**Hand-over after the customer visit: automated narrow-aisle order picker truck**

The customer runs a high-bay spare-parts hall. By day a picker rides up with the forks and picks by hand from both sides. By night the same truck must move pallets with nobody aboard. We expect to sell 200 a year.

**The work**
- 1,600 kg at 600 mm load centre, to full height.
- Euro pallets, 1,200 × 800 × 144 mm, stored 1,200 deep. They go into the racks left and right, and are picked up straight ahead at the aisle's end.
- Lowest pallets on the floor, top beam at 8.3 m. The picker's floor must reach 7.0 m.
- A doorway on each side, at least 400 mm clear.
- Travel at 9 km/h; the laden cab rises at 0.4 m/s.
- With the cab down, a stop from full speed within 5.5 m.
- Two shifts a day.

**The building**
- Aisles 1,700 mm wide between loads. The door on the route is 4.1 m high.
- Dry hall, level floor, no ramps. The floor engineer allows 10.5 t for the truck without load.
- A guide wire lies in the middle of each aisle, with floor transponders 330 mm to its right.
- At the parking bay, outside the racks, a 400 V three-phase charging busbar runs 230 mm above the floor, its face 830 mm from the wire.
- Their batteries stay: 80 V, 930 Ah, 2,200 kg, in DIN 43536 trays of 1,028 × 999 × 784 mm, changed sideways.

**Rules**
ISO 3691-3 with a driver, ISO 3691-4 without.

**Who makes it**
An ordinary industrial-truck builder: machine shop, sheet and plate work, welding, painting and assembly, with outside suppliers for forgings, castings, extrusions, stampings, plastics, rubber, gears, hydraulics and electrics.

---

**What a pallet at arm's length does to the truck**

Forks ahead, the load hangs 2.64 m in front of the mast rails: 15.7 kN × 2.64 m = 41 kN m, about 60 with cab and handler. Pushed into a rack, its centre lies 1.50 m from the truck's middle. That is 23.6 kN m of roll, about 30 with the handler. The roll governs most of the mast.

**Turning a 1,200 mm pallet in a 1,700 mm aisle**

Telescopic forks would serve both racks but could not pick up ahead. So the forks swivel through 180° on a boom, and the boom's own small mast traverses 1,340 mm across the cab's front. Laden, traverse and swivel move together. The pallet's far corner sweeps 1,489 mm from the swivel axis. With that axis 670 mm off centre the corner reaches 819 mm, 31 mm short of the rack. The boom's outer face reaches 817 mm on its own side.

**Passing a 4.1 m door and still reaching the top**

A mast with one moving stage, as tall as the door allows, gives about 2.9 m for each of two lifts. The picker's floor would stop at 6.2 m. Two moving stages in an outer frame give 3 × 2,500 mm of cab lift and a closed height of 3.70 m. The auxiliary mast adds 1,780 mm at the forks.

Two 56 mm plunger rams lift the middle stage, and two leaf chains lift the inner one twice as fast. With load and picker the rams need 93 kN, or 189 bar on 4,926 mm². They are rated at 200 bar. Each chain carries about 21 kN against 127 kN breaking load. A 70 mm ram lifts the cab, and a third 56 mm ram the boom, each through chains at 2:1.

**Keeping the roll out of the rails**

The I-rails are S355 channels, 180 × 55 × 16, sawn and welded back to back. Main rollers take the forward moment on the flanges. Twelve side rollers, 80 × 100, take the roll on the webs. They stand at least 580 mm apart: 30 kN m / 0.58 m = 52 kN each. Cross ties carry that force from rail to rail. The inner stage's top tie is 400 mm high and spans the cab's highest roller position; tapered horns run 220 mm further down the rails.

**Holding the handler square on its rails**

One pinion would let a load held aside twist the auxiliary mast. Two pinions, cut on one upright 80 mm shaft, run on racks 476 mm apart. The load's 13.1 kN m puts 27.5 kN on each mesh. The 385 N m gearmotor gives 7.1 kN of push on a 54 mm pitch radius, rated at 6.85 after losses. Accelerating 2.5 t at 1 m/s² takes 2.5 kN.

The swivel is a hydraulic rotary actuator of 1,900 N m. Load and forks, about 1,540 kg m², need 540 N m to reach 20°/s in one second. Two ring bearings 321 mm apart keep the tilting moment off its output.

**The battery as counterweight**

A cast counterweight over the drive wheel would need 1.3 t for the same effect, and use up the floor limit. The battery stands between the axles instead, 1.32 m behind the load wheels: 2.9 t m against the load's 3.4 t m. Mast, chassis and drive supply the rest. It rolls out sideways between guides that leave 3.5 mm a side.

**One driven wheel, three brakes**

The 8 kW motor drives a 400 mm wheel at 20:1: 2.6 kN rated and 6.65 kN at peak. Rolling 10.8 t at 2 % takes 2.1 kN. Steering needs about 670 N m to scrub the standing tyre (28 kN × 0.6 × 0.04 m); the geared motor gives 1,000.

The motor's brake holds 6 kN at the floor, and the two 750 N m wheel brakes add 7.9. Each has four discs: three hold 600 N m, and four would hold 800 under the same springs. So the coils still take 3 A, which the store that holds them open when a raised truck loses its current can give for 6 s. The brake ends 9 mm short of the hub's web, with 1.4 mm round it. All three brakes together give 1.3 m/s² while the drive tyre grips. At full height that is too much: I estimate tipping at 1.04 m/s² with the forks aside. So above 1.2 m the motor's brake stops the truck alone, at 0.56 m/s² laden and 0.65 empty, from a lower speed. The wheel brakes close once it stands.

**Nothing may sink**

Each lift has two seated valves in series, burst valves at the rams and slack switches on the chains. A pressure sensor finds a leaking valve when the pair is opened in turn. Height comes from an optical sensor, a draw-wire encoder and a mast switch. If they disagree, the cab counts as raised. The scanners, valves, brakes and motors are bought, as are rollers, chains, forks and seat.

**Making 200 a year**

Chassis, mast and cab are cut plate and sawn section, welded. Side panels and battery lid are bent sheet. The hood and the top cover are thermoformed ABS, 3.5 mm thick, and the hood's sides have 3° of draft; injection tooling for a shell 1.2 m wide has too few parts to serve. Wheel hubs are sand-cast iron, turned where tyre and bearings sit. The load wheels' hollows are turned round the brake as well, since a cast wall could use up its 1.4 mm. The oil tank is rotomoulded. Rods, glands and sheaves are turned. The lamp inserts and lenses follow the hood's curves and are printed.

**Lines to a moving cab**

Hoses and the mast cable climb over a pulley on the middle stage, then over one on the free-lift rod, and reach the cab from below. An energy chain takes three hoses and three cables across the traverse, and a third pulley takes the swivel's hoses and one cable on to the boom. Inverters and the control board sit on one aluminium plate in the motor bay. The automation computers sit in a box on the mast braces, with its displays 1.9 m above the floor.

**Building and servicing it**

Weld and paint the frames first. Load wheels, drive unit, pump and tank go into the chassis. The mast is nested on the bench and craned on. The cab enters from above, then the free-lift ram, then the mast's crown. The handler, battery, covers, braces and automation box follow. For service the hood lifts off four cone pins, a hatch opens over the cells, and the skirt door comes off with four screws.

**Check against the brief**

- **1,600 kg at 600 mm:** the rams meet it on weight alone, 189 of 200 bar; what friction adds with the load held aside is to be worked out and tested. Above the 5.5 kN left, the rods must be thicker. Stability under the standards and the life of the rails' webs are to be tested. At full height with the forks ahead, travel is barred.
- **Three-way pallet handling:** met; into a rack, the pallet's near edge ends 54 mm past the aisle line.
- **Top beam 8.3 m:** met, fork face at 9.36 m. Floor pallets: met, fork face down to 80 mm.
- **Picker's floor 7.0 m:** met, 7.92 m.
- **Aisle:** met on geometry with 31 mm; guidance error inside that is to be tested.
- **Door:** met, 3.70 m.
- **Doorways:** met, 449 mm at the gate switch against 400.
- **9 km/h:** met; the motor could reach 10.5, but the controller holds it to 9 for the stop below. **0.4 m/s laden:** met, about 0.47; 0.4 needs 18.6 kW at the rams, and the pump motor gives 25.
- **Stop within 5.5 m:** met by the sums. It takes about 3.2 m with 0.3 s of delay, if the drive tyre grips; with a load ahead it carries little weight and may slip, so this is to be tested. Without its grip the wheel brakes alone give 7.9 kN / 10.8 t = 0.73 m/s², and need 2.5 × 0.3 + 2.5² / (2 × 0.73) = 5.0 m. With 600 N m each they would need 6.1 m, and 8.2 m from 10.5 km/h. The delay is a guess and must be measured: 5.5 m allow 0.49 s. Also to be tested are whether the 3 A coils pull four discs free, and the truck's stability at the 1.3 m/s² of all three brakes.
- **Floor limit, 10.5 t:** met. I put the truck at 8.3 t. Adding up the pieces gives nearer 9.2 t, and the brakes are sized on that.
- **Battery, wire and transponders:** met; the 999 mm tray has 1,006 between its guides, the antennas lie on the truck's centre line and the reader 330 mm to its right. **Busbar:** met with the truck exactly on the wire: the shoes reach 840 mm, 10 past the busbar's face. Guidance error at the bay must be measured; if it is larger, the collector needs a longer stroke.
- **Two shifts:** not shown. The battery holds 74 kWh, but the 40 A on-board charger returns only 320 of 930 Ah in the eight free hours. The energy used per shift is to be worked out, then tested; it decides between a larger charger and battery changes.
- **ISO 3691-3 and -4:** to be tested.

Weak spots still open: the side rollers press the unhardened webs to an estimated 690 MPa, beyond first yield under the skin. Before release the webs need a stronger steel or a wear-steel strip, and wear there must be tested. The truck cannot start laden on a 5 % ramp; this hall has none. Several bearing seats must be bored after welding, on a machine that takes the whole weldment; the builder must be asked whether he has one.

design.py (build123d, millimetres) builds the pieces and their assembly, and ends with product, the parts list, where each made piece names the folder of its shop programs. Its other words: bodies: what moves as one, the first standing still; joins: how the copies of a body hold; joints: a tree, each at 0 in the pose drawn; stops: copies that meet at the end of a range; couples: gears, screws, belts and cables; rolls: how it runs on the floor; cables: drawn only; order: each copy with the way it comes from, and how far; show: about six seconds of the product at work; along: threaded on before the wire is fixed; carries: the load of its use; yearly: how many are made in a year; spec: the ratings, loads, sizes and flows of such a product; drives: what moves each axis; tools: tool points with their payload; unit: two parts of one bought reducer or screw. Part 1 of 7:

FILE: design.py
"""Automated narrow-aisle order picker truck: 80 V, 1,600 kg, three-stage mast, three-way load handler.

x runs across the aisle, y from the hood to the forks, z up. Heights on the cab and the load handler hold with the cab lowered.
"""

import math
from functools import cache

from build123d import *


# ---- Stock and standards
T2, T3, T6, T10, T13, T16, T19, T25, T32, T38, T51, T102 = 1.9, 3.04, 6.35, 9.53, 12.7, 15.88, 19.05, 25.4, 31.75, 38.1, 50.8, 101.6  # plate gauges
PITCH = {3: 0.5, 4: 0.7, 6: 1, 8: 1.25, 10: 1.5, 12: 1.75, 16: 2, 18: 1.5, 20: 2.5, 22: 1.5, 27: 2}  # ISO 261; M18 and M22 are ISO 9974 oil ports
CLEAR = {3: 3.4, 4: 4.5, 6: 6.6, 8: 9, 10: 11, 12: 13.5, 16: 17.5, 20: 22}  # ISO 273 medium
PANEL_HOLE = 22.5  # IEC 60947-5-1
PRESS, SNUG, SLIP, FINE_PITCH, BUFFER_H = 0.04, 0.02, 0.02, 2, 20
EDGE_BREAK = 0.3  # on covers, cab pieces and the large plates that a hand meets; other cut edges are only deburred
SIDES = (-1, 1)
UP, DOWN, FRONT, REAR, RIGHT, LEFT = (0, 0, 1), (0, 0, -1), (0, 1, 0), (0, -1, 0), (1, 0, 0), (-1, 0, 0)

# ---- Axes and pose
DRIVE_Y, WHEELBASE = 330, 2300
AXLE_Y = DRIVE_Y + WHEELBASE
STAGE_STROKE, FREE_LIFT, AUX_LIFT, TRAVERSE = 2500, 2500, 1780, 1340
LIFT, SHIFT = 680, 610

# ---- Chassis
HALF, SILL_Z, WAIST_Z = 605, 90, 675
INSIDE = HALF - T19
SIDE_Y, SIDE_END = 330, AXLE_Y - 205
REAR_WALL_Y, MAST_Y, DECK_Z = 775, 1840, 1375  # ends of the battery bay
FRONT_WALL_Y = MAST_Y - T19
BAY_Y = (REAR_WALL_Y + T16 + FRONT_WALL_Y) / 2
DUCT_Z, POWER_DUCT_Z = 330, 1290  # ways for hoses and battery leads through the bulkheads
SKIRT_X, SKIRT_Y, SKIRT_R, SKIRT_ANGLE = 375, 284, 230, 9  # centre and radius of a rear corner; sweep of the rear face
DOOR_HALF, DOOR_R, DOOR_TOP, DOOR_TAB_Z, SEAM = 300, 1300, 470, 58, 4
DOOR_SCREW_X, DOOR_SCREW_Z = 245, (122, 400)
BATTERY_W, BATTERY_L, BATTERY_H, BATTERY_Z = 1028, 999, 784, 490  # DIN 43536 tray
BEARER, BEARER_Y, STOP_X = (100, 60, 8), (BAY_Y - 370, BAY_Y + 370), BATTERY_W / 2 + 31
BEARER_Z, BATTERY_GUIDE, BATTERY_GUIDE_Z = BATTERY_Z - 4, (1160, 12, 50), 850  # the tray rolls clear of the bearers, between two guides
BED_W, BED_ROLLER, BED_PITCH, BED_SCREW_X = 50, 50, 110, (-385, -165, 165, 385)  # the battery's roller tracks
HATCH_HALF, HATCH_L, HATCH_LAP = 360, 950, 20  # the opening over the cells and the plug
SLAB_TOP, CHEEK_X, CHEEK_Y, NOSE_Y, FENDER_Z, TRACK_HALF = 110, 560, 2300, AXLE_Y + 190, 402, 775
CHEEK_HOLES = [(-180, 230), (150, 200)]
STRUT, STRUT_AT = (40, 40, 4), (395, 1345)  # takes the braces' pull to the front bulkhead
STUB_D, HUB_X, HUB_D, LOAD_TYRE_D, LOAD_TYRE_W = 90, 575, 300, 380, 192
TAPER_SEATS, HUB_BORE = (44, 135), 126  # the bearings' shoulders in the hub
AXLE_THREAD, AXLE_L = 75, 182  # M75 x 2 for a KMK 15 lock nut
WHEEL_BRAKE_PCD, DISC_PCD, DISC_FLANGE = 224, 158, 4  # the load wheels' brakes: screws in the cheek and in the hub
FRONT_SCANNER_X, COLLECTOR_STROKE, COLLECTOR_TUBE = 470, 150, 44  # the collector's shoes reach 65 past the fenders

# ---- Taper roller bearing ISO 355 30216
TAPER_BORE = 80  # bore
TAPER_OD = 140  # outside diameter
TAPER_T = 28.25  # width in all, back to back
TAPER_B = 26  # width of the inner ring
TAPER_CW = 22  # width of the outer ring
TAPER_RI = 2.5  # inner ring: corner radius at the back, smallest
TAPER_RO = 2.0  # outer ring: corner radius at the back, smallest
TAPER_ROLLER = 14.1  # roller diameter, middle
TAPER_N = 21  # rollers
TAPER_ANGLE = 15.996  # outer raceway from the axis
TAPER_LEAN = 14.195  # roller axis from the shaft's axis
TAPER_APEX = -202.961  # height where the cones meet
TAPER_S = 224.28  # from there to the roller's middle

# ---- Hood and panels
REAR_R, CORNER_R, CORNER_X, SIDE_DRAFT = 2000, 230, 371, 3
CORNER_ANGLE = math.degrees(math.asin(CORNER_X / (REAR_R - CORNER_R)))
CORNER_Y = REAR_R - (REAR_R - CORNER_R) * math.cos(math.radians(CORNER_ANGLE))
SKIN = CORNER_X + CORNER_R
HOOD_D, HOOD_WALL = 270, 3.5
HOOD_Z, NOTCH_Z, KNEE_Z, HOOD_TOP, SHOULDER, KNEE_R = 440, 680, 1278, 1382, 133, 70
TONGUE_X, NOTCH_X, TONGUE_R, NOTCH_R = 427, 447, 40, 30
LAMP = [(436, 1309), (420, 1254), (272, 1205), (234, 1316)]  # corners of the right lamp
LENS = [(392, 1304), (378, 1278), (272, 1252), (253, 1308)]
LAMP_R, CROWN_X, LED_AT, LED_D = 9, 450, (290, 52, 1272), 24
COVER_INSET, COVER_Z, COVER_TOP, COVER_HALF = 44, 1303, 1368, 462
HOOP_Y, HOOP_W = (335, REAR_WALL_Y - T16), 60
PANEL_SCREW_Z, DECK_SCREW_X, LID_HALF = (760, 1180), 340, 460
RIB_T, RIB_Z, HOOD_PIN, HOOD_PIN_SEAT = 10, (710, 1150), (565, 305), 10.1
LOCK_ANGLE, LOCK_Z = 28, 798
HOOD_PIN_L, FAN, FAN_PITCH, FAN_AT = 34, (120, 38), 105, [(480, 1080), (620, 1080)]

# ---- Scanner housings
POD_FLANGE_X, POD_CORNERS, POD_END_Y, POD_Z = (308, 358), [(600, -40), (698, 25), (698, 150)], (420, 470), 132
POD_TOP, POD_FALL = 298, (-0.45, 0.2)  # the roof's height over the rear corner, and its slope along x and y
POD_SCREW_X, POD_SCREW_Z, HANGER_SCREW_X, HANGER_SCREW_Z = 329, (170, 214, 258), 426, (183, 239)
POD_RELIEF, POD_HOLE = 20, (482, 66)  # the roof is notched over the wall's two bends, and hangs by the hole for painting
SCANNER_AT, SCANNER_TOP, SCANNER_PITCH = (595, 48), 262, 44

# ---- Drive and steering
DRIVE_TYRE_D, DRIVE_TYRE_W, DRIVE_HUB_D, WHEEL_PCD, WHEEL_PILOT = 400, 160, 320, 130, 80
DISH = [(284, DRIVE_TYRE_W), (270, 40), (240, 24)]  # diameters and heights inside the drive wheel
MODULE, RING_TEETH, PINION_TEETH, BACKLASH, PINION_W, PINION_BORE, PINION_KEY = 5, 90, 18, 0.2, 44, 40, (12, 3.3)
RING_Z, RING_W, RING_BORE, SLEW_H, SLEW_PCD, SLEW_N = 500, 40, 190, 50, (250, 340), 8
SLEW_BORE, SLEW_D, SLEW_SPIGOT, SLEW_PLAY = 210, 380, 5, 0.2  # the ring gear and the drive seat each centre one ring of the slewing bearing
PINION_R = MODULE * PINION_TEETH / 2
STEER_X = MODULE * RING_TEETH / 2 + PINION_R
PLATE_Z = RING_Z + RING_W + SLEW_H
PLATE_TOP = PLATE_Z + T32
MOTOR_SPIGOT, MOTOR_PCD, MOTOR_H, BRAKE_H, BRAKE_PCD, BEVEL_X = 180, 265, 350, 66, 145, -150
GEARMOTOR_SPIGOT, GEARMOTOR_PCD, SEAT_R, SEAT_HALF = 80, 136, 205, 75

# ---- Hydraulics
PUMP_AT, MOUNT_PCD, MOUNT_H, PUMP_MOTOR_PCD = (-385, 470), 370, 50, 215
TANK, TANK_AT, TANK_WALL, STRAP_PITCH, STRAP_END, STRAP_R = (250, 320, 650), (458, 555), 5, 370, 200, 4  # 47 l, filled with 43; the rams take 19
FILTER_AT, FILLER_AT, SUCTION_AT, STRAP_X, STRAP_W, STRAP_SEAT = (-35, -85), (-35, 70), (20, 90), 50, 40, 5
BLOCK, BLOCK_H, VALVES, VALVE_PITCH, VALVE_END, BLOCK_AT, UNION_L = 80, 100, 5, 45, 40, (-85, 547), 22
SEATS = VALVES + 1  # mast lift, free lift, auxiliary lift, swivel feed, lowering, relief
LIFTS, HOLDING_PORT_Z = 3, 30  # each lift has a holding valve in a second row, between its own valve and its outlet
OUTLETS, GALLERY_Z, GALLERY_D = (22, 22, 18, 18), 18, 14  # the four outlets' threads; the pressure gallery
LIFT_CAVITY, LIFT_PORT_Z = (27, 17, [(25, 40), (23, 55)], 16), 72  # ISO 7789 two-port cavity: thread, its depth, the steps, the drill to the gallery
SWIVEL_CAVITY, SWIVEL_PORT_Z, SWIVEL_PORT_D = (22, 14, [(20.5, 28), (19, 50), (17, 64)], 10), (56, 79), 7.5  # three-port cavity; outlet and return
CAVITY_MOUTH, LEAD_IN = 2.4, 30  # the cones that lead the O-rings in
DROP_Y, HOSE_ELBOW, PRESSURE_SENSOR_L = 742, 32, 55  # where the hoses pass the drive plate

# ---- Mast
MAST_HALF, MAST_TOP, STAGE_Z, MIDDLE_TOP, INNER_TOP = 545, 3575, 150, 3595, 3672
RAIL, RAIL_GAP = (180, 55, 16), 5  # an I-rail is two channels back to back
COLUMN, HOSE_GUIDE = (20, 180), (90, 30, 3)  # depths
RAIL_Y = MAST_Y + T10 + COLUMN[1] + RAIL[0] / 2
RAIL_BACK, RAIL_FRONT = RAIL_Y - RAIL[0] / 2, RAIL_Y + RAIL[0] / 2
MIDDLE_X = MAST_HALF - 2 * RAIL[1] - RAIL_GAP
INNER_X = MIDDLE_X - 2 * RAIL[1] - RAIL_GAP
TIE_HALF = INNER_X - RAIL[1]
ROLLER_REACH, ROLLER_W, ROLLER_PLAY = 2 * (RAIL[1] - RAIL[2]) + RAIL_GAP, 36, 0.3  # web to web
FOOT_ROLLER_Z, TOP_ROLLER_Z, CAB_ROLLER_Z = 195, 3515, (270, 1090)
GUIDE_D, GUIDE_BASE, CAB_GUIDE_Y = 80, 10, RAIL_Y + 6  # side rollers take the load's roll: in the mast, 580 apart, 52 kN and 690 MPa on the webs
MAST_GUIDE, BOOM_GUIDE = (100, 10, (44, 48)), (72, 14, (44, 38))  # width of the roller and of a cheek; place of a screw
GUIDE_GAP, BOOM_GUIDE_GAP = 120, 100  # from a main roller to its side roller
FOOT_GUIDE_Z, TOP_GUIDE_Z, CAB_GUIDE_Z = FOOT_ROLLER_Z + GUIDE_GAP, TOP_ROLLER_Z - GUIDE_GAP, [z - s * GUIDE_GAP for z, s in zip(CAB_ROLLER_Z, SIDES)]
FOOT_TOP, FOOT_BOLTS = SLAB_TOP + T25, [(520, 2255)]
BACK_Z, WINDOW_HALF, WINDOW_R, WINDOWS = 600, 305, 150, [(1657, 2534), (2726, 3258)]
PEEP_X, PEEP_Z, EAR_X, EAR_Z, EAR_BOLT = (472, 510), (3136, 3216), (400, 480), (1420, 1650), (432, 1551)
PLATE_HOLES, TIE_SLOT, HEAD_GUSSET = [(370, 1604), (412, 2090), (412, 2270)], (336, 105, 36, 10), (371, 3175)
HEAD_Y, HEAD_Z, HEAD_X, PAD_X, CROSS_TIE, CROSS_TIE_L = 1765, 3250, 492, 160, (190, 30, 8), 708
HEAD_SLOT = [(362, 3416, 6), (212, 3404, 6), (228, 3336, 6), (357, 3354, 6)]
YOKE_Z, TIE_Z, STAY_Z = (STAGE_Z + 20, 1000, 2620, MIDDLE_TOP - T102), (810, 1310, 2630), 1400
TOP_TIE_H, TOP_TIE_HORN = 400, (220, 45, 8, 100)  # a horn's length, its width at the root and at the toe, and its blend
HEAD_SCREWS, CROWN_SCREW_X = [(130, 1935), (350, 1935), (400, 2000)], (105, 155)
MAIN_RAM_AT, SHELF_TOP, FREE_RAM_Y = (475, 1940), 870, 2138
TIE_BACK, MAST_PULLEY_Y, MAST_PULLEY_R, MAST_PULLEY_GAP = RAIL_BACK + 6, 1944, 80, 86  # the inner stage's ties clear the hoses on their pulley
LINES, RIDGE = (16, 10, 10, 10, 20), 3  # auxiliary lift, swivel feed, swivel return, mast cable, free lift; room between two
SHELL_R, SHELL_Z, STEADY_Z = 58, 1020, (2630, 3440)  # the shell that closes each column round its ram
SMALL_RAM, LARGE_RAM = (56, 66, 76, 70), (70, 80, 95, 85)  # rod, bore, barrel, gland thread
ELBOW, SPOT_FACE, ROD_LEAD = 27, (30, 4), (4, 30)  # from a ram's port to its hose; the port's sealing face; length and angle of the seals' lead-in
SEAL_Z, WIPER_Z, GUIDE_RING, ROD_GUIDE_Z, PISTON_GUIDE_Z = 12, 25, (15, 1.5), -12, 4  # rod and barrel touch only the guide rings
BLEED_SEAT, BLEED_Z = (11, 7), 7.5  # a sunk M6 screw lets the air out from under the rod seal; the collar is tacked with its gland home, so that it faces the rear
O_RING, O_GROOVE, O_RING_Z, GLAND_LAND = 3, (4, 2.3), -7.5, 14  # ISO 3601-2 static groove: 23 % squeeze in the collar's smooth mouth
BASE_H, BASE_SPIGOT, SOCKET, GLAND_THREAD, GLAND_H, PORT_Z = 50, 10, 25, 28, 32, 25
PISTON_H, PISTON_WEB, ROD_SOCKET = 40, 10, 30  # the socket centres the piston on the ground rod
SHEAVE_R, SHEAVE_RIM, SHEAVE_W, SHEAVE_BORE, PIN_D, PIN_H = 65, 72, 38, 68, 40, 120  # pitch radius; bearing SL04 5008
PULLEY_GAP, SHEAVE_GAP, KEEPER_Y, MAIN_CHAIN_X, MAIN_CHAIN_Y, ANCHOR_Z = 70, 39, 20, 270, 1935, 2600
CHAIN_X, CHAIN_H = PULLEY_GAP / 2 + T10 + SHEAVE_W / 2, 18  # ISO 4347 leaf chain BL 644, 30 wide, 127 kN
ANCHOR_L, ANCHOR_H, TAKE_UP, LOCK_NUT_H = {T32: 65, T51: 85}, 45, 80, 10  # a shank's length for its plate; each fixed end takes up 2 % of the longest chain
ANCHOR_RISE, SPLIT_PIN_AT, SPLIT_PIN_GRIP = TAKE_UP + LOCK_NUT_H, 6, 17.5  # a split pin is straight over its grip
LOW_CAB, DRAW_WIRE_AT = 1200, (380, 2310)  # the mast switch sees the cab's post while the floor is under this height

# ---- Braces and automation module
BRACE_X, BRACE_FOOT, BRACE_LEAN, BRACE_L, BRACE_D, BRACE_WALL = 428, (825, 1440), 24.5, 2140, 55, 5
BRACE_HEAD = (BRACE_FOOT[0] + BRACE_L * math.sin(math.radians(BRACE_LEAN)), BRACE_FOOT[1] + BRACE_L * math.cos(math.radians(BRACE_LEAN)))
FORK_L, PLUG_AT, PLUG_RIM, WING_AT, WING_W, WING_H, WING_PITCH = 80, 345, 10, 455, 124, 130, (80, 96)
BOX_HALF, BOX_Y, BOX_D, BOX_Z, BOX_H = 368, 900, 220, 1700, 280
SCREENS = {"Touch screen": (-249, 1903, 152, 130), "Status display": (-76, 1904, 140, 108)}  # x, z, width, height
RED_BUTTON_X, BLACK_BUTTON_X, BUTTON_Z, KEY_X, KEY_Z = (-251, 0), 63, 1740, (167, 230), 1760
STOP_AT, GLAND_AT, BEACON_X, BEACON_Y = (935, 1735), (1040, 1730), 95, 950
STUB_AERIAL, STUB_AERIAL_X = (38, 80), -82  # hangs under the module
LID_SCREW_X = 320

# ---- Cab
CARRIER_X = INNER_X - RAIL[2] - ROLLER_REACH - T32 / 2
CAB_HALF, CAB_Y, CAB_FRONT, FLOOR_Z, ROOF_Z, WALL_TOP = 590, 2240, 3000, 415, 2560, 1476  # doorways of 500, 470 to stand in, 685 from the backrest to the console
FLOOR_TOP, MAT_T, HORN_Y = FLOOR_Z + T10, 5, CAB_FRONT - 120
GATE_SWITCH_Z, GATE_STOP, GATE_STOP_Z, GATE_PANEL = 800, (10, 50, 50), 1030, (480, FLOOR_TOP + 12, 950)
DESK_HALF, APRON_HALF, APRON_SCREWS = 360, 335, [(x, 1404) for x in (-300, -100, 100, 300)]
POST, POST_X, ROOF_BAR, ROOF_L, SLAT, SLAT_N = (60, 100, 4), 520, (60, 60, 4), 780, (8, 40), 6
FRONT_POST, DESK_Z, DESK_ANGLE, DESK_W, CONSOLE_SCREW_Z = (40, 100, 6), 1500, 20, 180, (990, 1420)
FRONT_POST_TOP = DESK_Z - 30
DESK_EDGE = (-DESK_W * math.cos(math.radians(DESK_ANGLE)), -DESK_W * math.sin(math.radians(DESK_ANGLE)))
WALL_Y, SEAT_Z, BACKREST, POST_GUARD_TOP = CAB_Y + 12, 820, 55, 865
GUARD_Y, GUARD_HALF, GUARD_H, GUARD_RIM, GUARD_CORNER = CAB_Y + 40, POST_X - POST[0] / 2, ROOF_Z - ROOF_BAR[1] - WALL_TOP, 45, 15
GUARD_SCREWS = [(u * (GUARD_HALF - 25), GUARD_H / 2 + v * (GUARD_H / 2 - 25)) for u in (-1, 0, 1) for v in (-1, 0, 1) if u or v]
TIE_Y, GUSSET_R = CAB_Y - 4, 80  # the front of the carrier's uprights, and their blend into its arms
CARRIER_TIE_BACK, CARRIER_TIE_FRONT = TIE_Y - T25 / 2, TIE_Y + T25 / 2  # the tie stands half proud of the uprights, for a fillet weld on each face
BAR_Z, SEAT_SCREWS = 260, [(x, z) for x in (-150, 150) for z in (900, 1350)]
GATE_AT, GATE_Z, GATE_L, GATE_D, GATE_WALL, GATE_R, STILE = (505, 2375), (530, 1350), 465, 30, 3, 90, 36
STILE_Z, GATE_PLAY, HINGE_SHOULDER = (GATE_Z[0] - 30, GATE_Z[1] + 30), 1.4, 16  # the stile rests on the lower lug; the play under the upper one takes up sawing, welding and paint
FRONT_POST_X, JAMB_Y = GATE_AT[0] + GATE_D / 2 + T3 + 14, CAB_FRONT - T3 - FRONT_POST[1]  # the shut gate's panel lies on the switch's magnet

# ---- Traverse, auxiliary lift, boom and forks
FRAME_HALF, FRAME_Z, TRACK, LEDGE = 740, (175, 845), (140, 55, 16), (140, 12)
FRAME_D = 50  # inside the frame's box
FRAME_FACE = CAB_FRONT + T13 + FRAME_D + T10
LOOP_W, LOOP_H, LOOP_BAND, LOOP_R, LOOP_END_L = 93, 35, 8, 75, 30  # the energy chain: width and height outside, side band, bend radius, end bracket
LOOP_Y, LOOP_Z, LOOP_X, DRIVER_X = CAB_FRONT + 122, 375, 340, -40  # its lower strand, its bend at mid-stroke, its moving end; its tray is 10 clear of the shaft
LOOP_TOP, LOOP_WINDOW = LOOP_Z + 2 * LOOP_R, (-142, -46, LOOP_Z - 25, LOOP_Z + 25, 20)
TRAY_X, TRAY_Z, LOOP_SCREWS = (-35, 715), LOOP_Z - LOOP_H / 2 - T2, [(0, -25), (0, 25)]
TRAY_SCREWS = [(x, TRAY_Z - 22) for x in range(10, 671, 220)]
TRACK_Y = CAB_FRONT + T13 + TRACK[0] / 2
RACK_Y, RACK_W, RACK_H, RACK_TEETH, RACK_SCREW_X = CAB_FRONT + 170, 60, 60, 77, range(-660, 661, 110)  # pitch line
RACK_MODULE = 6  # each mesh takes 29 kN of the load's moment: 1,010 MPa on the flanks, 260 at the roots
SHAFT_R, SHAFT_FACE = RACK_MODULE * PINION_TEETH / 2, RACK_W + 4
LEDGE_Z = (FRAME_Z[0] + TRACK[1] + LEDGE[1], FRAME_Z[1] - TRACK[1] - LEDGE[1])  # the faces that carry the racks
RACK_Z = (LEDGE_Z[0], LEDGE_Z[1] - RACK_W)
SHAFT_Y, RACK_SCREW_Y, PINION_Z = RACK_Y + SHAFT_R, RACK_Y - 32, [z - 2 for z in RACK_Z]
TRACK_REACH, TRACK_ROLLER_X, BRACKET_HALF, BRACKET_Y, TONGUE_HALF = 50, 55, 110, CAB_FRONT + 25, 20
LOWER_Z, UPPER_Z = FRAME_Z[0] + TRACK[1] - TRACK[2] - TRACK_REACH, FRAME_Z[1] - TRACK[1] + TRACK[2] + TRACK_REACH
BUFFER_X, BUFFER_AT = TRAVERSE / 2 + TONGUE_HALF + BUFFER_H, (6, 24)
TRACK_ROLLER_D, STRIP_W, UPPER_TOP = TRACK[0] - 2 * (TRACK[2] + ROLLER_PLAY), T13 + TRACK[2], UPPER_Z + T38
CARRY_Y, CARRY_Z, GUSSET_X = CAB_FRONT + TRACK_REACH + 2, FRAME_Z[1] + T6 + TRACK_ROLLER_D / 2, 70  # the roller that carries the handler and its load, 24 kN
SHAFT_BEARING = (35, 72, 23)  # ISO 15: a 22207 below locates the shaft, a toroidal C 2207 above lets it float; both bear tilt
SHAFT_SEAL, BEARING_SINK = (50, 8), 9  # a lip seal in the mouth of each seat keeps the grease in and the teeth's wear out
SHOULDER_Z = (LOWER_Z - BEARING_SINK, UPPER_Z + BEARING_SINK)
SHAFT_D = 80  # carries 1,580 N m between the pinions, and tilts them by 0.5 mrad
KEYWAY = (UPPER_TOP + 37, 63, 10, 12.5)  # middle, length, width, floor
COWL_Y, COWL_TOP, COWL_SCREW_Y = CAB_FRONT + 44, 1216, (CAB_FRONT + 80, SHAFT_Y + 45)
MOTOR_LEADS = [(-90, SHAFT_Y), (-90, SHAFT_Y - 30)]  # where the traverse motor's two leads pass the upper bracket
AUX_RAIL, AUX_CORE, AUX_Y, AUX_TOP = (140, 55, 16), (40, 140, 5), CAB_FRONT + 375, 2597
AUX_BACK, AUX_FRONT, AUX_Z = AUX_Y - AUX_RAIL[0] / 2, AUX_Y + AUX_RAIL[0] / 2, LOWER_Z + T25
AUX_RAM_Y, SWIVEL_Y, AUX_STAY_Z, CAP_SCREW_Y = AUX_Y + 160, AUX_Y + 555, 1050, 45
CORE_HOLE, CORE_HOLE_Z = 27, [LOOP_TOP + 35 * k for k in range(3)]  # a hose's M18 nut passes
CAP_SCREWS = [(u * (AUX_CORE[0] + AUX_RAIL[2]) / 2, s * CAP_SCREW_Y) for u in SIDES for s in SIDES]
AUX_BOLTS = [(x, y) for x in (-92, 92) for y in (AUX_Y - 55, AUX_Y + 85)]
BOOM_HALF = AUX_CORE[0] / 2 + AUX_RAIL[2] + ROLLER_REACH  # inside
BOOM_ROLLER_Z, BOOM_Z, BOOM_TOP, ROOT_Y, ROOT_Z, BULK_Y, NOSE_Z = (370, 763.2), 560, 810, AUX_RAM_Y + 97, 290, SWIVEL_Y - 120, 700
NOSE_TOP, BOOM_GUIDE_Z = NOSE_Z + T38, [z - BOOM_GUIDE_GAP for z in BOOM_ROLLER_Z]  # each side roller stands under its main roller
BOOM_LID_Y, SENSOR_SCREW_X = (ROOT_Y + 38, SWIVEL_Y), 100  # screws
CAB_HOLE, RISER_Y, ARM_HOLE, TIE_HOLE = (-115, CAB_FRONT - 50), ROOT_Y + 33, (80, 103), (150, 380)  # ways of the hoses and cables
SWIVEL_PCD, OUTPUT_PCD, OUTPUT_Z, ARM_Z, RING_BEARING = 140, 124, 145, 490, (170, 215, 22)  # ISO 15 bearing 61834
FOOT_BEARING, FOOT_BEARING_Z = (160, 200, 20), 28  # ISO 15 bearing 61832, 321 under the 61834: the load's 14.8 kN m puts 46 kN on each, and they bear 64 and 78
CUP_D, CUP_H, CUP_PCD, CUP_SCREWS, OUTPUT_D = 230, FOOT_BEARING_Z + FOOT_BEARING[2], 190, 8, 158  # the output flange centres the foot bearing's cup
SWIVEL_SPIGOT, OUTPUT_SPIGOT, ARM_JIG_HOLES = 90, 80, [(-108, 98), (108, 98)]
CARRIAGE_W, CARRIAGE_H, CARRIAGE_Z, LIP, CARRIAGE_BAR, SPINE_R = 880, 407, 106, 13, (20, 90), 123  # ISO 2328 class 2A
FRAME_R = SPINE_R + T25 + CARRIAGE_BAR[0]
FORK, FORK_X, FORK_Z, LOAD_CENTRE, NOTCH_PITCH = (120, 50, 1150), 220, 30, 600, 55
NOTCHES, FORK_STOP, SENSOR_H, PALLET_SENSOR_Z = 13, (CARRIAGE_W / 2 - 20, CARRIAGE_H / 2), 40, 340
TIP_SLOT, TIP_SENSOR = (30, 260), (18, 50, 37)  # the slot in a fork's tip; thread, length and height of the sensor at its root

# ---- Electrical units: width, height and depth of the housing
UNIT = {"Inverter": (170, 220, 90), "Main contactor": (70, 100, 90), "Main fuse": (36, 90, 40), "Battery plug": (110, 80, 70), "Converter": (110, 150, 55),
        "Charger": (220, 200, 90), "Horn": (70, 70, 45), "Wire antenna": (320, 70, 32), "RFID reader": (180, 140, 32), "Current collector": (300, 80, 40),
        "Height sensor": (50, 60, 70), "Front scanner": (110, 50, 12), "Vehicle computer": (220, 170, 70), "Safety controller": (160, 120, 90), "Radio": (90, 120, 40),
        "Boom module": (90, 130, 45), "Pallet sensor": (60, 60, 36), "Gate switch": (50, 30, 55), "Fuse box": (70, 70, 36), "Junction box": (70, 50, 36),
        "Safety module": (90, 70, 60), "Chain switch": (30, 40, 30), "Foot switch": (140, 100, 22), "Ram tee": (80, 50, 40), "Reducing valve": (80, 70, 50),
        "Brake timer": (110, 70, 60), "Traverse contactor": (60, 50, 36), "Height encoder": (110, 110, 130), "Mast switch": (50, 26, 20), "Boom chain switch": (40, 26, 15)}
PANEL_UNITS = ("Inverter", "Main fuse", "Main contactor", "Fuse box", "Converter", "Charger", "Horn", "Brake timer")
SWITCH_ARM, SWITCH_GLAND, PEDAL_Y = 60, 15, CAB_FRONT - 130  # from a slack-chain switch to its chain
BOARD, BOARD_HOLES, BOARD_T, STANDOFF = (140, 90), [(x, y) for x in (-64, 64) for y in (-39, 39)], 1.6, 10
HEADERS, HEADER_H = [(x, y) for y in (36, -36) for x in (-45, -24, 0, 24, 48)], 10  # J1 to J10; sockets whose pins differ have different pin counts
COOLER_X, COOLER_Z, COOLER_SCREWS = (-530, 330), (690, 1270), [(x, z) for x in (-510, 310) for z in (710, 1250)]
EARTH_AT, PLUG_WAY, HARNESS_WAY = (-460, 705), ((245, 1320), (90, 40)), ((50 - BRACE_X, POWER_DUCT_Z), 26)  # the battery plug covers its slot
ANTISTATIC_D, ANTISTATIC_L = 4, 220  # a steel rope trails on the floor, since the tyres insulate


# ======== Places and patterns
def on(point, way, x=None):
    """A place whose z points the given way."""
    return Location(Plane(point, x_dir=x or (FRONT if abs(Vector(way).X) > 0.99 else Vector(RIGHT) - Vector(way) * Vector(way).X), z_dir=way))


def ring(pcd, n, start=0, centre=(0, 0)):
    return [(centre[0] + pcd / 2 * math.cos(a), centre[1] + pcd / 2 * math.sin(a)) for a in (math.radians(start + 360 * k / n) for k in range(n))]


def paired(points):
    return [(s * p[0], *p[1:]) for s in SIDES for p in points]


def symmetric(*corners):
    """The right half of an outline, from the bottom up, closed by its mirror image."""
    return [*corners, *((-c[0], *c[1:]) for c in reversed(corners))]


def flipped(place, side):
    """The same place on the left or the right side of the truck."""
    p, z = place.position, Plane(place).z_dir
    return on((side * p.X, p.Y, p.Z), (side * z.X, z.Y, z.Z))


def skirt_y(x, out=0):
    """The flat part of the skirt's rear face, or a line so far outside it."""
    a = math.radians(SKIRT_ANGLE)
    return SKIRT_Y - (SKIRT_R + out) / math.cos(a) + (abs(x) - SKIRT_X) * math.tan(a)


def on_skirt(x, z, out=0):
    return Pos(x, skirt_y(x), z) * Rot(0, 0, math.copysign(SKIRT_ANGLE, x)) * on((0, -out, 0), REAR)


def on_pod(x, z):
    along = (Vector(POD_LINE[2]) - Vector(POD_LINE[1])).normalized()
    return on(Vector(*POD_LINE[1], z) + along * ((x - POD_LINE[1][0]) / along.X), (along.Y, -along.X, 0))


def pod_top(p):
    return POD_TOP + (p.X - POD_CORNERS[0][0]) * POD_FALL[0] + (p.Y - POD_CORNERS[0][1]) * POD_FALL[1]


def ears(name):
    """Screw holes in an electrical unit's flange."""
    w, h, _ = UNIT[name]
    return paired([(w / 2 + 10, y) for y in ((15 - h / 2, h / 2 - 15) if h > 160 else (0,))])


def unit_screws(*names):
    return [at * Pos(x, y, 4) for name in names for at in UNIT_AT[name] for x, y in ears(name)]


def spots(places, axes):
    return [tuple(getattr(at.position, a) for a in axes) for at in places]


def block_bolts(valves):
    if valves == SEATS:
        return [(x, VALVE_PITCH / 2) for x in (13, block_length(valves) - 13)]
    return [(VALVE_END + VALVE_PITCH * k, 11 - BLOCK / 2) for k in (0, valves - 1)]


def block_length(valves):
    return 2 * VALVE_END + VALVE_PITCH * (valves - 1)


def block_seats(valves):
    return [Pos(VALVE_END + VALVE_PITCH * k, 0, BLOCK_H) for k in range(valves)]


def holding_seats(valves):
    return [at * Pos(0, VALVE_PITCH) for at in block_seats(valves)[:LIFTS]] if valves == SEATS else []


def block_front(valves):
    return BLOCK / 2 + (VALVE_PITCH if valves == SEATS else 0)


def cross_plugs(valves):
    """The mouths of the drillings from each lift's valve to its holding valve."""
    return [on((at.position.X, block_front(valves), LIFT_PORT_Z), FRONT) for at in holding_seats(valves)]


def block_ports(valves):
    """A valve block's outlets, then its inlet and its return."""
    outlet_z, return_z = (LIFT_PORT_Z, LIFT_PORT_Z) if valves == SEATS else SWIVEL_PORT_Z
    outlets = [on((at.position.X, block_front(valves), HOLDING_PORT_Z if k < len(holding_seats(valves)) else outlet_z), FRONT) for k, at in enumerate(block_seats(valves)[:len(OUTLETS)])]
    return [*outlets, on((0, 0, GALLERY_Z), LEFT, UP), on((block_length(valves), 0, return_z), RIGHT)]


def block_plug(valves):
    """The blind end of its pressure gallery."""
    return on((block_length(valves), 0, GALLERY_Z), RIGHT)


def grooves(lines, gap=RIDGE):
    """Where each line lies across its pulley or its energy chain."""
    return [sum(lines[:k]) + d / 2 - sum(lines) / 2 + gap * (k - (len(lines) - 1) / 2) for k, d in enumerate(lines)]


def guide_screws(size):
    return [(s * size[2][0], s * size[2][1]) for s in SIDES]


def guide_holes(size, heights):
    """Tapped holes for side rollers in a plate that serves left and right."""
    return [(s * y, z + v) for z in heights for y, v in guide_screws(size) for s in SIDES]


def bleed_seat(size):
    return on((0, BLEED_SEAT[1] - (size[2] + 16) / 2, BLEED_Z), REAR)


def barrel_length(stroke):
    return BASE_SPIGOT + PISTON_H + ROD_SOCKET + stroke


def closed_length(stroke):
    return BASE_H + barrel_length(stroke) + GLAND_THREAD + GLAND_LAND + GLAND_H + 10


POD_LINE = [*((x, skirt_y(x, T3)) for x in POD_FLANGE_X), *POD_CORNERS, *((HALF + T3, y) for y in POD_END_Y)]
POD_ROOF = Plane((*POD_CORNERS[0], POD_TOP), x_dir=(1, 0, POD_FALL[0]), z_dir=(-POD_FALL[0], -POD_FALL[1], 1))
POD_SIDE_SCREWS = [(POD_END_Y[1] - 20, z) for z in POD_SCREW_Z[::2]]
LOCK = Pos(CORNER_X, CORNER_Y, LOCK_Z) * Rot(0, 0, LOCK_ANGLE) * on((0, -CORNER_R, 0), REAR)
SCANNER_WAY = Pos(SKIRT_X, SKIRT_Y, 200) * Rot(0, 0, 43) * on((0, -SKIRT_R, 0), REAR)
DRIVE = Pos(0, DRIVE_Y, 0)
WHEEL = on((-DRIVE_TYRE_W / 2, DRIVE_Y, DRIVE_TYRE_D / 2), RIGHT)
HUBS = [on((s * HUB_X, AXLE_Y, LOAD_TYRE_D / 2), (s, 0, 0)) for s in SIDES]
WHEEL_BRAKES = [Pos(s * HUB_X, AXLE_Y, LOAD_TYRE_D / 2) * on((0, 0, 0), (s, 0, 0), UP) for s in SIDES]
WHEEL_BRAKE_SCREWS, WHEEL_BRAKE_LEADS = ring(WHEEL_BRAKE_PCD, 3), ring(WHEEL_BRAKE_PCD, 3, 60)[::2]
BEDS = [on((0, y - s * BEARER[0] / 2, BEARER_Z - BEARER[1] / 2), (0, -s, 0), (s, 0, 0)) for y, s in zip(BEARER_Y, SIDES)]
FANS = [on((T2 - SKIN, y, z), RIGHT) for y, z in FAN_AT]
FAN_SCREWS = [(u * FAN_PITCH / 2, v * FAN_PITCH / 2) for u in SIDES for v in SIDES]
PUMP, SUCTION = Pos(*PUMP_AT, PLATE_TOP + MOUNT_H), Pos(*TANK_AT, PLATE_TOP) * on((*SUCTION_AT, 0), DOWN)
BRACES = [Pos(s * BRACE_X, *BRACE_FOOT) * Rot(-BRACE_LEAN, 0, 0) for s in SIDES]
CAB, HANDLER = Pos(0, 0, LIFT), Pos(SHIFT, 0, LIFT)
DESK = Pos(0, CAB_FRONT, DESK_Z) * Rot(DESK_ANGLE, 0, 0) * Pos(0, -DESK_W / 2, 0)
DESK_X = {"Steering knob": -300, "Status display": 0, "Stop button": 160, "Drive lever": 300}
SHAFT = HANDLER * Pos(0, SHAFT_Y, 0) * Rot(0, 0, -math.degrees(SHIFT / SHAFT_R))
TURRET = HANDLER * Pos(0, SWIVEL_Y, 0) * Rot(0, 0, 90)
FORKS = [TURRET * Pos(s * FORK_X, FRAME_R + T16, FORK_Z) for s in SIDES]
TIP = on((0, FORK[1] + FORK[2] - TIP_SLOT[1], TIP_SENSOR[2]), FRONT)
LOOP_ENDS = [CAB * on((-LOOP_END_L / 2, LOOP_Y, LOOP_Z), DOWN), HANDLER * Pos(DRIVER_X, LOOP_Y, LOOP_TOP)]
MAIN_BLOCK = Pos(*BLOCK_AT, PLATE_TOP)
BOOM_BLOCK = Pos(-VALVE_END - VALVE_PITCH / 2, RISER_Y + 65, BOOM_Z + T10)
SMALL_RAMS = [*((Pos(x, y, SHELF_TOP), STAGE_STROKE) for x, y in paired([MAIN_RAM_AT])), (HANDLER * Pos(0, AUX_RAM_Y, AUX_Z), AUX_LIFT / 2)]
FREE_RAM = Pos(0, FREE_RAM_Y, STAGE_Z + T51)
RAM_PORTS = [*(at * on((0, SPOT_FACE[1] - SMALL_RAM[2] / 2, PORT_Z), REAR, x) for (at, _), x in zip(SMALL_RAMS, (LEFT, LEFT, UP))),
             FREE_RAM * on((0, SPOT_FACE[1] - LARGE_RAM[2] / 2, PORT_Z), REAR)]
ROD_Z = BASE_H + BASE_SPIGOT + PISTON_H
CROSSHEADS = [FREE_RAM * Pos(0, 0, closed_length(FREE_LIFT / 2) + LIFT / 2), SMALL_RAMS[2][0] * Pos(0, 0, closed_length(AUX_LIFT / 2))]
HEAD_PIN_Z = YOKE_Z[-1] - PIN_H
SHEAVES = [*(on((s * MAIN_CHAIN_X, MAIN_CHAIN_Y, HEAD_PIN_Z), RIGHT) for s in SIDES), *(at * on((s * CHAIN_X, 0, PIN_H), RIGHT) for at in CROSSHEADS for s in SIDES)]
PULLEYS = [on((0, MAST_PULLEY_Y, HEAD_PIN_Z), RIGHT), *(at * on((0, 0, PIN_H), RIGHT) for at in CROSSHEADS)]
FIXED_ENDS = [frame * Pos(s * x, y - SHEAVE_R, z) for frame, x, y, z in (  # of the main, free-lift and auxiliary chains, on the plates that hold them
    (Pos(), MAIN_CHAIN_X, MAIN_CHAIN_Y, ANCHOR_Z), (Pos(), CHAIN_X, FREE_RAM_Y, STAY_Z + T32), (HANDLER, CHAIN_X, AUX_RAM_Y, AUX_STAY_Z + T32)) for s in SIDES]
LIFTING_ENDS = [frame * Pos(s * x, y + SHEAVE_R, z) for frame, x, y, z in (
    (Pos(), MAIN_CHAIN_X, MAIN_CHAIN_Y, STAGE_Z + T51), (CAB, CHAIN_X, FREE_RAM_Y, BAR_Z + T32), (HANDLER, CHAIN_X, AUX_RAM_Y, ROOT_Z + 10 + T51)) for s in SIDES]
ANCHORS = [*((at, T32) for at in FIXED_ENDS), *zip(LIFTING_ENDS, (T51, T51, T32, T32, T51, T51))]
PIN_GRIP = {"Sheave pin": SHEAVE_GAP + 2 * T10 + 0.2, "Pulley pin": MAST_PULLEY_GAP + 2 * T10 + 0.2, "Crosshead pin": 2 * CHAIN_X + SHEAVE_W + 0.2}
COOLER_Y, BOX_BACK = REAR_WALL_Y - T10, BOX_Y + BOX_D - T16
BOARDS = [on((-20, COOLER_Y, 800), REAR), CAB * on((-250, CAB_FRONT - T3, 1390), REAR)]
ANTISTATIC = on((0, BAY_Y, SILL_Z), DOWN, REAR)
UNIT_AT = {
    "Inverter": [on((x, COOLER_Y, 1130), REAR) for x in (-385, -160, 65)],
    "Battery plug": [on((PLUG_WAY[0][0], REAR_WALL_Y + T16, PLUG_WAY[0][1]), FRONT)],
    "Main fuse": [on((265, COOLER_Y, 1000), REAR)],
    "Main contactor": [on((265, COOLER_Y, 855), REAR)],
    "Fuse box": [on((60, COOLER_Y, 930), REAR)],
    "Converter": [on((-180, COOLER_Y, 820), REAR)],
    "Charger": [on((-395, COOLER_Y, 830), REAR)],
    "Horn": [on((135, COOLER_Y, 760), REAR)],
    "Wire antenna": [on((0, y, SILL_Z), DOWN) for y in (BAY_Y - 450, BAY_Y + 450)],
    "RFID reader": [on((330, BAY_Y - 420, SILL_Z), DOWN)],
    "Current collector": [on((HALF, 900, 230), RIGHT)],
    "Front scanner": [on((s * FRONT_SCANNER_X, NOSE_Y, SLAB_TOP - T51 / 2), FRONT) for s in SIDES],
    "Height sensor": [Pos(-380, 2450, SLAB_TOP), HANDLER * on((-72, BULK_Y - 44, BOOM_Z), DOWN)],
    "Vehicle computer": [on((-200, BOX_BACK, 1845), REAR)],
    "Safety controller": [on((60, BOX_BACK, 1845), REAR)],
    "Radio": [on((260, BOX_BACK, 1845), REAR)],
    "Gate switch": [CAB * on((s * FRONT_POST_X, JAMB_Y, GATE_SWITCH_Z), REAR, UP) for s in SIDES],
    "Junction box": [CAB * on((-100, CAB_FRONT, 700), REAR, UP)],
    "Boom module": [HANDLER * on((-BOOM_HALF, ROOT_Y + 108, 720), RIGHT)],
    "Pallet sensor": [TURRET * on((0, SPINE_R + T25, PALLET_SENSOR_Z), FRONT)],
    "Safety module": [on((255, COOLER_Y, 760), REAR), CAB * on((110, CAB_FRONT, 700), REAR)],
    "Chain switch": [*(on((s * (MAIN_CHAIN_X + SWITCH_ARM), MAST_Y + T10, ANCHOR_Z + ANCHOR_RISE + 85), FRONT, (0, 0, -s)) for s in SIDES),
                     *(CAB * on((s * (CHAIN_X + SWITCH_ARM), CARRIER_TIE_BACK, 480), REAR, (0, 0, s)) for s in SIDES)],
    "Foot switch": [CAB * Pos(0, PEDAL_Y, FLOOR_TOP)],
    "Ram tee": [Pos(BLOCK_AT[0] + VALVE_END, 1180, SILL_Z + T25)],
    "Reducing valve": [Pos(101, 1370, SILL_Z + T25)],
    "Brake timer": [on((-290, COOLER_Y, 975), REAR)],
    "Traverse contactor": [CAB * on((-15, CAB_FRONT, 700), REAR, UP)],
    "Height encoder": [Pos(*DRAW_WIRE_AT, SLAB_TOP)],
    "Mast switch": [on((MAST_HALF - RAIL[2] / 2, RAIL_FRONT, LOW_CAB), FRONT, UP)],
    "Boom chain switch": [HANDLER * on((s * CHAIN_X, ROOT_Y, 450), REAR, UP) for s in SIDES],
}


# ======== Sketch and feature helpers
def across(z=0):
    """A sketch plane across the truck, in x and height, for a piece whose origin lies at height z."""
    return Plane((0, 0, -z), x_dir=RIGHT, z_dir=REAR)


def along(y=0, z=0):
    return Plane((0, -y, -z), x_dir=FRONT, z_dir=RIGHT)


def level(y=0, x=0, z=0):
    return Plane((-x, -y, z))


def outline(*corners, mode=Mode.ADD):
    """A polygon; a third number rounds that corner."""
    face = Face(Wire.make_polygon([c[:2] for c in corners]))
    for u, v, r in (c for c in corners if len(c) == 3):
        face = face.fillet_2d(r, [face.vertices().sort_by_distance((u, v, 0))[0]])
    add(face, mode=mode)


def span(u0, u1, v0, v1, r=0, mode=Mode.ADD):
    outline(*((u, v, r) if r else (u, v) for u, v in ((u0, v0), (u1, v0), (u1, v1), (u0, v1))), mode=mode)


def window(u0, u1, v0, v1, r=0):
    span(u0, u1, v0, v1, r, Mode.SUBTRACT)


def holes(d, points=((0, 0),)):
    with Locations(*points):
        Circle(d / 2, mode=Mode.SUBTRACT)


def folded(line, t, r, lift=0):
    """The section of a bent sheet that lies to the left of the line, with inside radius r."""
    points = [Vector(p) for p in line]
    lefts = [Vector(a.Y - b.Y, b.X - a.X).normalized() for a, b in zip(points, points[1:])]
    near, far = [], []
    for p, a, b in zip(points, [lefts[0], *lefts], [*lefts, lefts[-1]]):
        mitre, turn = (a + b) / (1 + a.dot(b)), a.cross(b).Z
        for side, out, outer in ((near, lift, turn > 0), (far, lift + t, turn < 0)):
            q = p + mitre * out
            side.append((q.X, q.Y, r + t * outer) if abs(turn) > 1e-6 else (q.X, q.Y))
    outline(*near, *reversed(far))


def box_section(w, h, wall):
    RectangleRounded(w, h, 2 * wall)
    RectangleRounded(w - 2 * wall, h - 2 * wall, wall, mode=Mode.SUBTRACT)


def block(x0, x1, y0, y1, z0, z1, r=0, mode=Mode.ADD):
    solid = Solid.make_box(x1 - x0, y1 - y0, z1 - z0, Plane((x0, y0, z0)))
    add(solid.fillet(r, solid.edges()) if r else solid, mode=mode)


def boss(d, z0, z1, points=((0, 0),), at=Location(), mode=Mode.ADD):
    add([Solid.make_cylinder(d / 2, z1 - z0, Plane(at * Pos(x, y, z0))) for x, y in points], mode=mode)


def bore(d, z0, z1, points=((0, 0),), at=Location()):
    boss(d, z0, z1, points, at, Mode.SUBTRACT)


def spun(profile):
    return Solid.revolve(Face(Wire.make_polygon([(d / 2, 0, z) for d, z in profile])), 360, Axis.Z)


def turned(*profile, at=Location(), mode=Mode.ADD):
    """A revolve about z through (diameter, height) points."""
    add(at * spun(profile), mode=mode)


def tap(d, depth, places, drilled=None):
    """Blind tapped holes that go down from each place."""
    core, drilled = math.ceil(10 * (d - PITCH[d]) - 0.1) / 10, drilled or depth + 3 * PITCH[d]
    cutter = spun([(0, 1), (d, 1), (d, -depth), (core, -depth), (core, -drilled), (0, -drilled - 0.3 * core)])
    add([at * cutter for at in places], mode=Mode.SUBTRACT)


def break_edges(plate, size, below=math.inf):
    """Chamfers a flat or bent plate's outline and openings on both of its sides; round holes, and edges that don't reach below a given height, are left out."""
    if not size:
        return
    faces = {}
    for face in plate.faces():
        for edge in face.edges():
            faces.setdefault(edge, []).append(face)
    sides, edges = list(plate.faces().sort_by(SortBy.AREA)[-2:]), []
    for side in sides:
        for edge in side.edges():
            other = next(face for face in faces[edge] if face != side)
            if other.normal_at(edge @ 0.5).dot(side.normal_at(edge @ 0.5)) < 0.99:
                edges.append(edge)
            elif other not in sides:
                sides.append(other)
    chamfer([edge for edge in edges if not edge.is_closed and min(v.Z for v in edge.vertices()) < below], size)


def hexagon(flats, z0, z1, mode=Mode.ADD):
    add(Solid.extrude(Face(Wire.make_polygon([(x, y, z0) for x, y in ring(flats / math.cos(math.pi / 6), 6)])), (0, 0, z1 - z0)), mode=mode)

def gear(teeth, module=MODULE):
    """An involute spur gear's outline, 20 degrees, with a tooth on +x."""
    pitch = module * teeth / 2
    base, tip, root = pitch * math.cos(math.radians(20)), pitch + module, pitch - 1.25 * module
    hob_r = module / 4
    hob_flat = math.pi * module / 4 + BACKLASH / 2 - 1.25 * module * math.tan(math.radians(20)) - hob_r * math.tan(math.radians(35))

    def involute(r):
        angle = math.acos(min(base / r, 1))
        return math.tan(angle) - angle

    def point(r, tooth, side):
        angle = 2 * math.pi * tooth / teeth + side * ((math.pi * module / 2 - BACKLASH) / (2 * pitch) + involute(pitch) - involute(r))
        return Vector(r * math.cos(angle), r * math.sin(angle))

    def hollow(u, tooth, side):
        """The fillet under the base circle, where the hob's rounded corner stands u beside the pitch point."""
        p = Vector(root + hob_r, u) + Vector(root + hob_r - pitch, u).normalized() * hob_r
        return Vector(p.X, -side * p.Y).rotate(Axis.Z, 360 * (tooth + side / 2) / teeth - side * math.degrees((hob_flat - u) / pitch))

    def foot(tooth, side):
        return hollow(0, tooth, side) if root < base else point(root, tooth, side)

    start, edges = max(base, root), []
    for k in range(teeth):
        for side in SIDES:
            edges.append(Edge.make_spline([point(start + (tip - start) * (i / 4) ** 2, k, side) for i in range(5)]))
            if root < base:
                edges.append(Edge.make_spline([*(hollow(u * module, k, side) for u in (0, 0.4, 1, 1.8)), point(base, k, side)]))
        edges.append(Edge.make_three_point_arc(point(tip, k, -1), point(tip, k, 0), point(tip, k, 1)))
        edges.append(Edge.make_three_point_arc(foot(k, 1), point(root, k + 0.5, 0), foot(k + 1, -1)))
    add(Face(Wire(edges)))


def other_hand(piece):
    with BuildPart() as left:
        add(piece)
        mirror(about=Plane.YZ, mode=Mode.REPLACE)
    return left.part


def channel(section, length):
    """A rolled channel along z, its back on y = 0."""
    w, h, wall = section
    with BuildPart() as bar:
        with BuildSketch():
            span(-w / 2, w / 2, 0, h)
            window(wall - w / 2, w / 2 - wall, wall, h)
        extrude(amount=length)
    return bar.part


def hollow_section(section, length):
    with BuildPart() as bar:
        with BuildSketch():
            box_section(*section)
        extrude(amount=length)
    return bar.part


def tube(outside, inside, length):
    with BuildPart() as bar:
        with BuildSketch():
            Circle(outside / 2)
            holes(inside)
        extrude(amount=length)
    return bar.part


# ======== Hood, panels and scanner housings
def rear_line(inset, depth):
    """The hood's outline in plan, so far inside its face, from the left side round the back to the right."""
    with BuildLine() as line:
        rear = CenterArc((0, REAR_R), REAR_R - inset, -90 - CORNER_ANGLE, 2 * CORNER_ANGLE)
        for end, way in ((0, -1), (1, 1)):
            corner = JernArc(rear @ end, (rear % end) * way, CORNER_R - inset, way * (90 - SIDE_DRAFT - CORNER_ANGLE))
            Line(corner @ 1, corner @ 1 + (corner % 1) * ((depth - (corner @ 1).Y) / (corner % 1).Y))
    return line.wire()


def rear_plan(inset, depth):
    line = rear_line(inset, depth)
    return Face(Wire([*line.edges(), Edge.make_line(line @ 0, line @ 1)]))


@cache
def hood_skin(under, t):
    """A layer of the hood's untrimmed shape, so far under its face."""
    path = rear_line(0, HOOD_D + 60)
    inward = Vector(UP).cross(path % 0)
    inward *= math.copysign(1, -(path @ 0).X * inward.X)
    with BuildPart() as skin:
        with BuildSketch(Plane(path @ 0 - Vector(0, 0, HOOD_Z), inward, inward.cross(Vector(UP)))):
            folded([(1.4 * SHOULDER, KNEE_Z + 1.4 * (HOOD_TOP - KNEE_Z)), (0, KNEE_Z), (0, HOOD_Z - 50)], t, KNEE_R - under - t, under)
        sweep(path=path)
    return skin.part


def hood_trim():
    """The hood's edge, seen from behind."""
    with BuildSketch() as trim:
        outline(*symmetric((TONGUE_X, HOOD_Z, TONGUE_R), (NOTCH_X, NOTCH_Z, NOTCH_R), (HALF + 10, NOTCH_Z), (HALF + 10, HOOD_TOP), (CROWN_X, HOOD_TOP),
                           *((x, z, LAMP_R) for x, z in LAMP)))
    return trim.sketch


def make_hood():
    with BuildPart() as hood:
        add(hood_skin(0, HOOD_WALL))
        with BuildSketch(across(HOOD_Z).offset(10)):
            add(hood_trim())
        extrude(amount=-HOOD_D - 10, mode=Mode.INTERSECT)
        bore(PANEL_HOLE, -10, 5, at=Pos(0, 0, -HOOD_Z) * LOCK)
    return hood.part


def make_hood_rib():
    with BuildPart() as rib:
        with BuildSketch():
            add(rear_plan(HOOD_WALL + 0.1, HOOD_D))
            for x, y in paired([HOOD_PIN]):
                span(x - 25, x + 25, HOOD_D - 40, y + 22, 10)
            add(rear_plan(61, HOOD_D + 5), mode=Mode.SUBTRACT)
            holes(10.5, paired([HOOD_PIN]))
        extrude(amount=RIB_T)
    return rib.part


def lamp_patch(corners, grow, under, t):
    """The part of a layer of the hood that lies behind an outline, about the lamp's origin."""
    with BuildPart() as patch:
        with BuildSketch(across(HOOD_Z)):
            outline(*((x, z, LAMP_R) for x, z in corners))
            if grow:
                offset(amount=grow)
        extrude(amount=-HOOD_D)
        add(hood_skin(under, t), mode=Mode.INTERSECT)
    return Pos(-LED_AT[0], -LED_AT[1], HOOD_Z - LED_AT[2]) * patch.part


@cache
def make_right_lamp_insert():
    with BuildPart() as insert:
        add(lamp_patch(LAMP, -0.5, 0, HOOD_WALL + 2))
        add(lamp_patch(LAMP, 8, HOOD_WALL + 0.1, 3))  # flange, bonded behind the hood
        block(-120, 130, -90, 90, LAMP[0][1] - LED_AT[2] + 6, 90, mode=Mode.SUBTRACT)
        add(lamp_patch(LENS, 0, -2, 4.1), mode=Mode.SUBTRACT)
        with BuildPart() as socket:  # holds the light unit
            boss(30, 0, 40, at=on((0, 0, 0), REAR))
            add(lamp_patch(LAMP, 8, -60, 65), mode=Mode.SUBTRACT)
        bore(LED_D, 0, 40, at=on((0, 0, 0), REAR))  # open to the lens
    return insert.part


def make_left_lamp_insert():
    return other_hand(make_right_lamp_insert())


@cache
def make_right_lamp_lens():
    with BuildPart() as lens:
        add(lamp_patch(LENS, -0.3, -0.5, 2.5))
    return lens.part


def make_left_lamp_lens():
    return other_hand(make_right_lamp_lens())


def cover_body(wall, foot):
    """The top cover's untrimmed shape from height foot up, so far inside its face."""
    slope = math.atan2(HOOD_TOP - KNEE_Z, SHOULDER)
    inset = COVER_INSET + wall / math.sin(slope) - (COVER_Z - foot) / math.tan(slope)
    rise = COVER_TOP - wall - foot
    with BuildPart() as body:
        with BuildSketch(level(z=foot - COVER_Z)):
            add(rear_plan(inset, REAR_WALL_Y + 140))
        extrude(amount=rise, taper=90 - math.degrees(slope))
        fillet(body.faces().sort_by(Axis.Z)[-1].edges().sort_by(Axis.Y)[:-1], 30 - wall)
    return body.part


def make_top_cover():
    with BuildPart() as cover:
        add(cover_body(0, COVER_Z - 5))
        add(cover_body(HOOD_WALL, COVER_Z - 10), mode=Mode.SUBTRACT)
        block(-COVER_HALF, COVER_HALF, 0, REAR_WALL_Y - 1, 0, 100, mode=Mode.INTERSECT)
        bore(CLEAR[6], 0, 100, paired([(DECK_SCREW_X, y + T16 / 2) for y in HOOP_Y]))
    return cover.part


def side_panel(y0, y1, z0, screw_y):
    with BuildPart() as panel:
        with BuildSketch(across(z0)):
            folded([(0, z0), (0, KNEE_Z), (-SHOULDER, HOOD_TOP)], T2, KNEE_R - T2)
        extrude(amount=y0 - y1)
        bore(CLEAR[6], -5, 5, [(y - y0, z - z0) for y in screw_y for z in PANEL_SCREW_Z], on((0, 0, 0), RIGHT))
    return panel.part


@cache
def make_right_bay_panel(edge=EDGE_BREAK):
    with BuildPart() as panel:
        add(side_panel(HOOD_D + SEAM, REAR_WALL_Y - 1, NOTCH_Z, [y + T16 / 2 for y in HOOP_Y]))
        with BuildSketch(along(HOOD_D + SEAM, NOTCH_Z)):  # cooling slots
            with Locations(*FAN_AT):
                with GridLocations(0, 12, 1, 10):
                    SlotOverall(92, 8)
                with Locations(*FAN_SCREWS):
                    Circle(CLEAR[4] / 2)
        extrude(amount=5, both=True, mode=Mode.SUBTRACT)
        break_edges(panel, edge)
    return panel.part


def make_left_bay_panel(edge=EDGE_BREAK):
    return other_hand(make_right_bay_panel(edge))
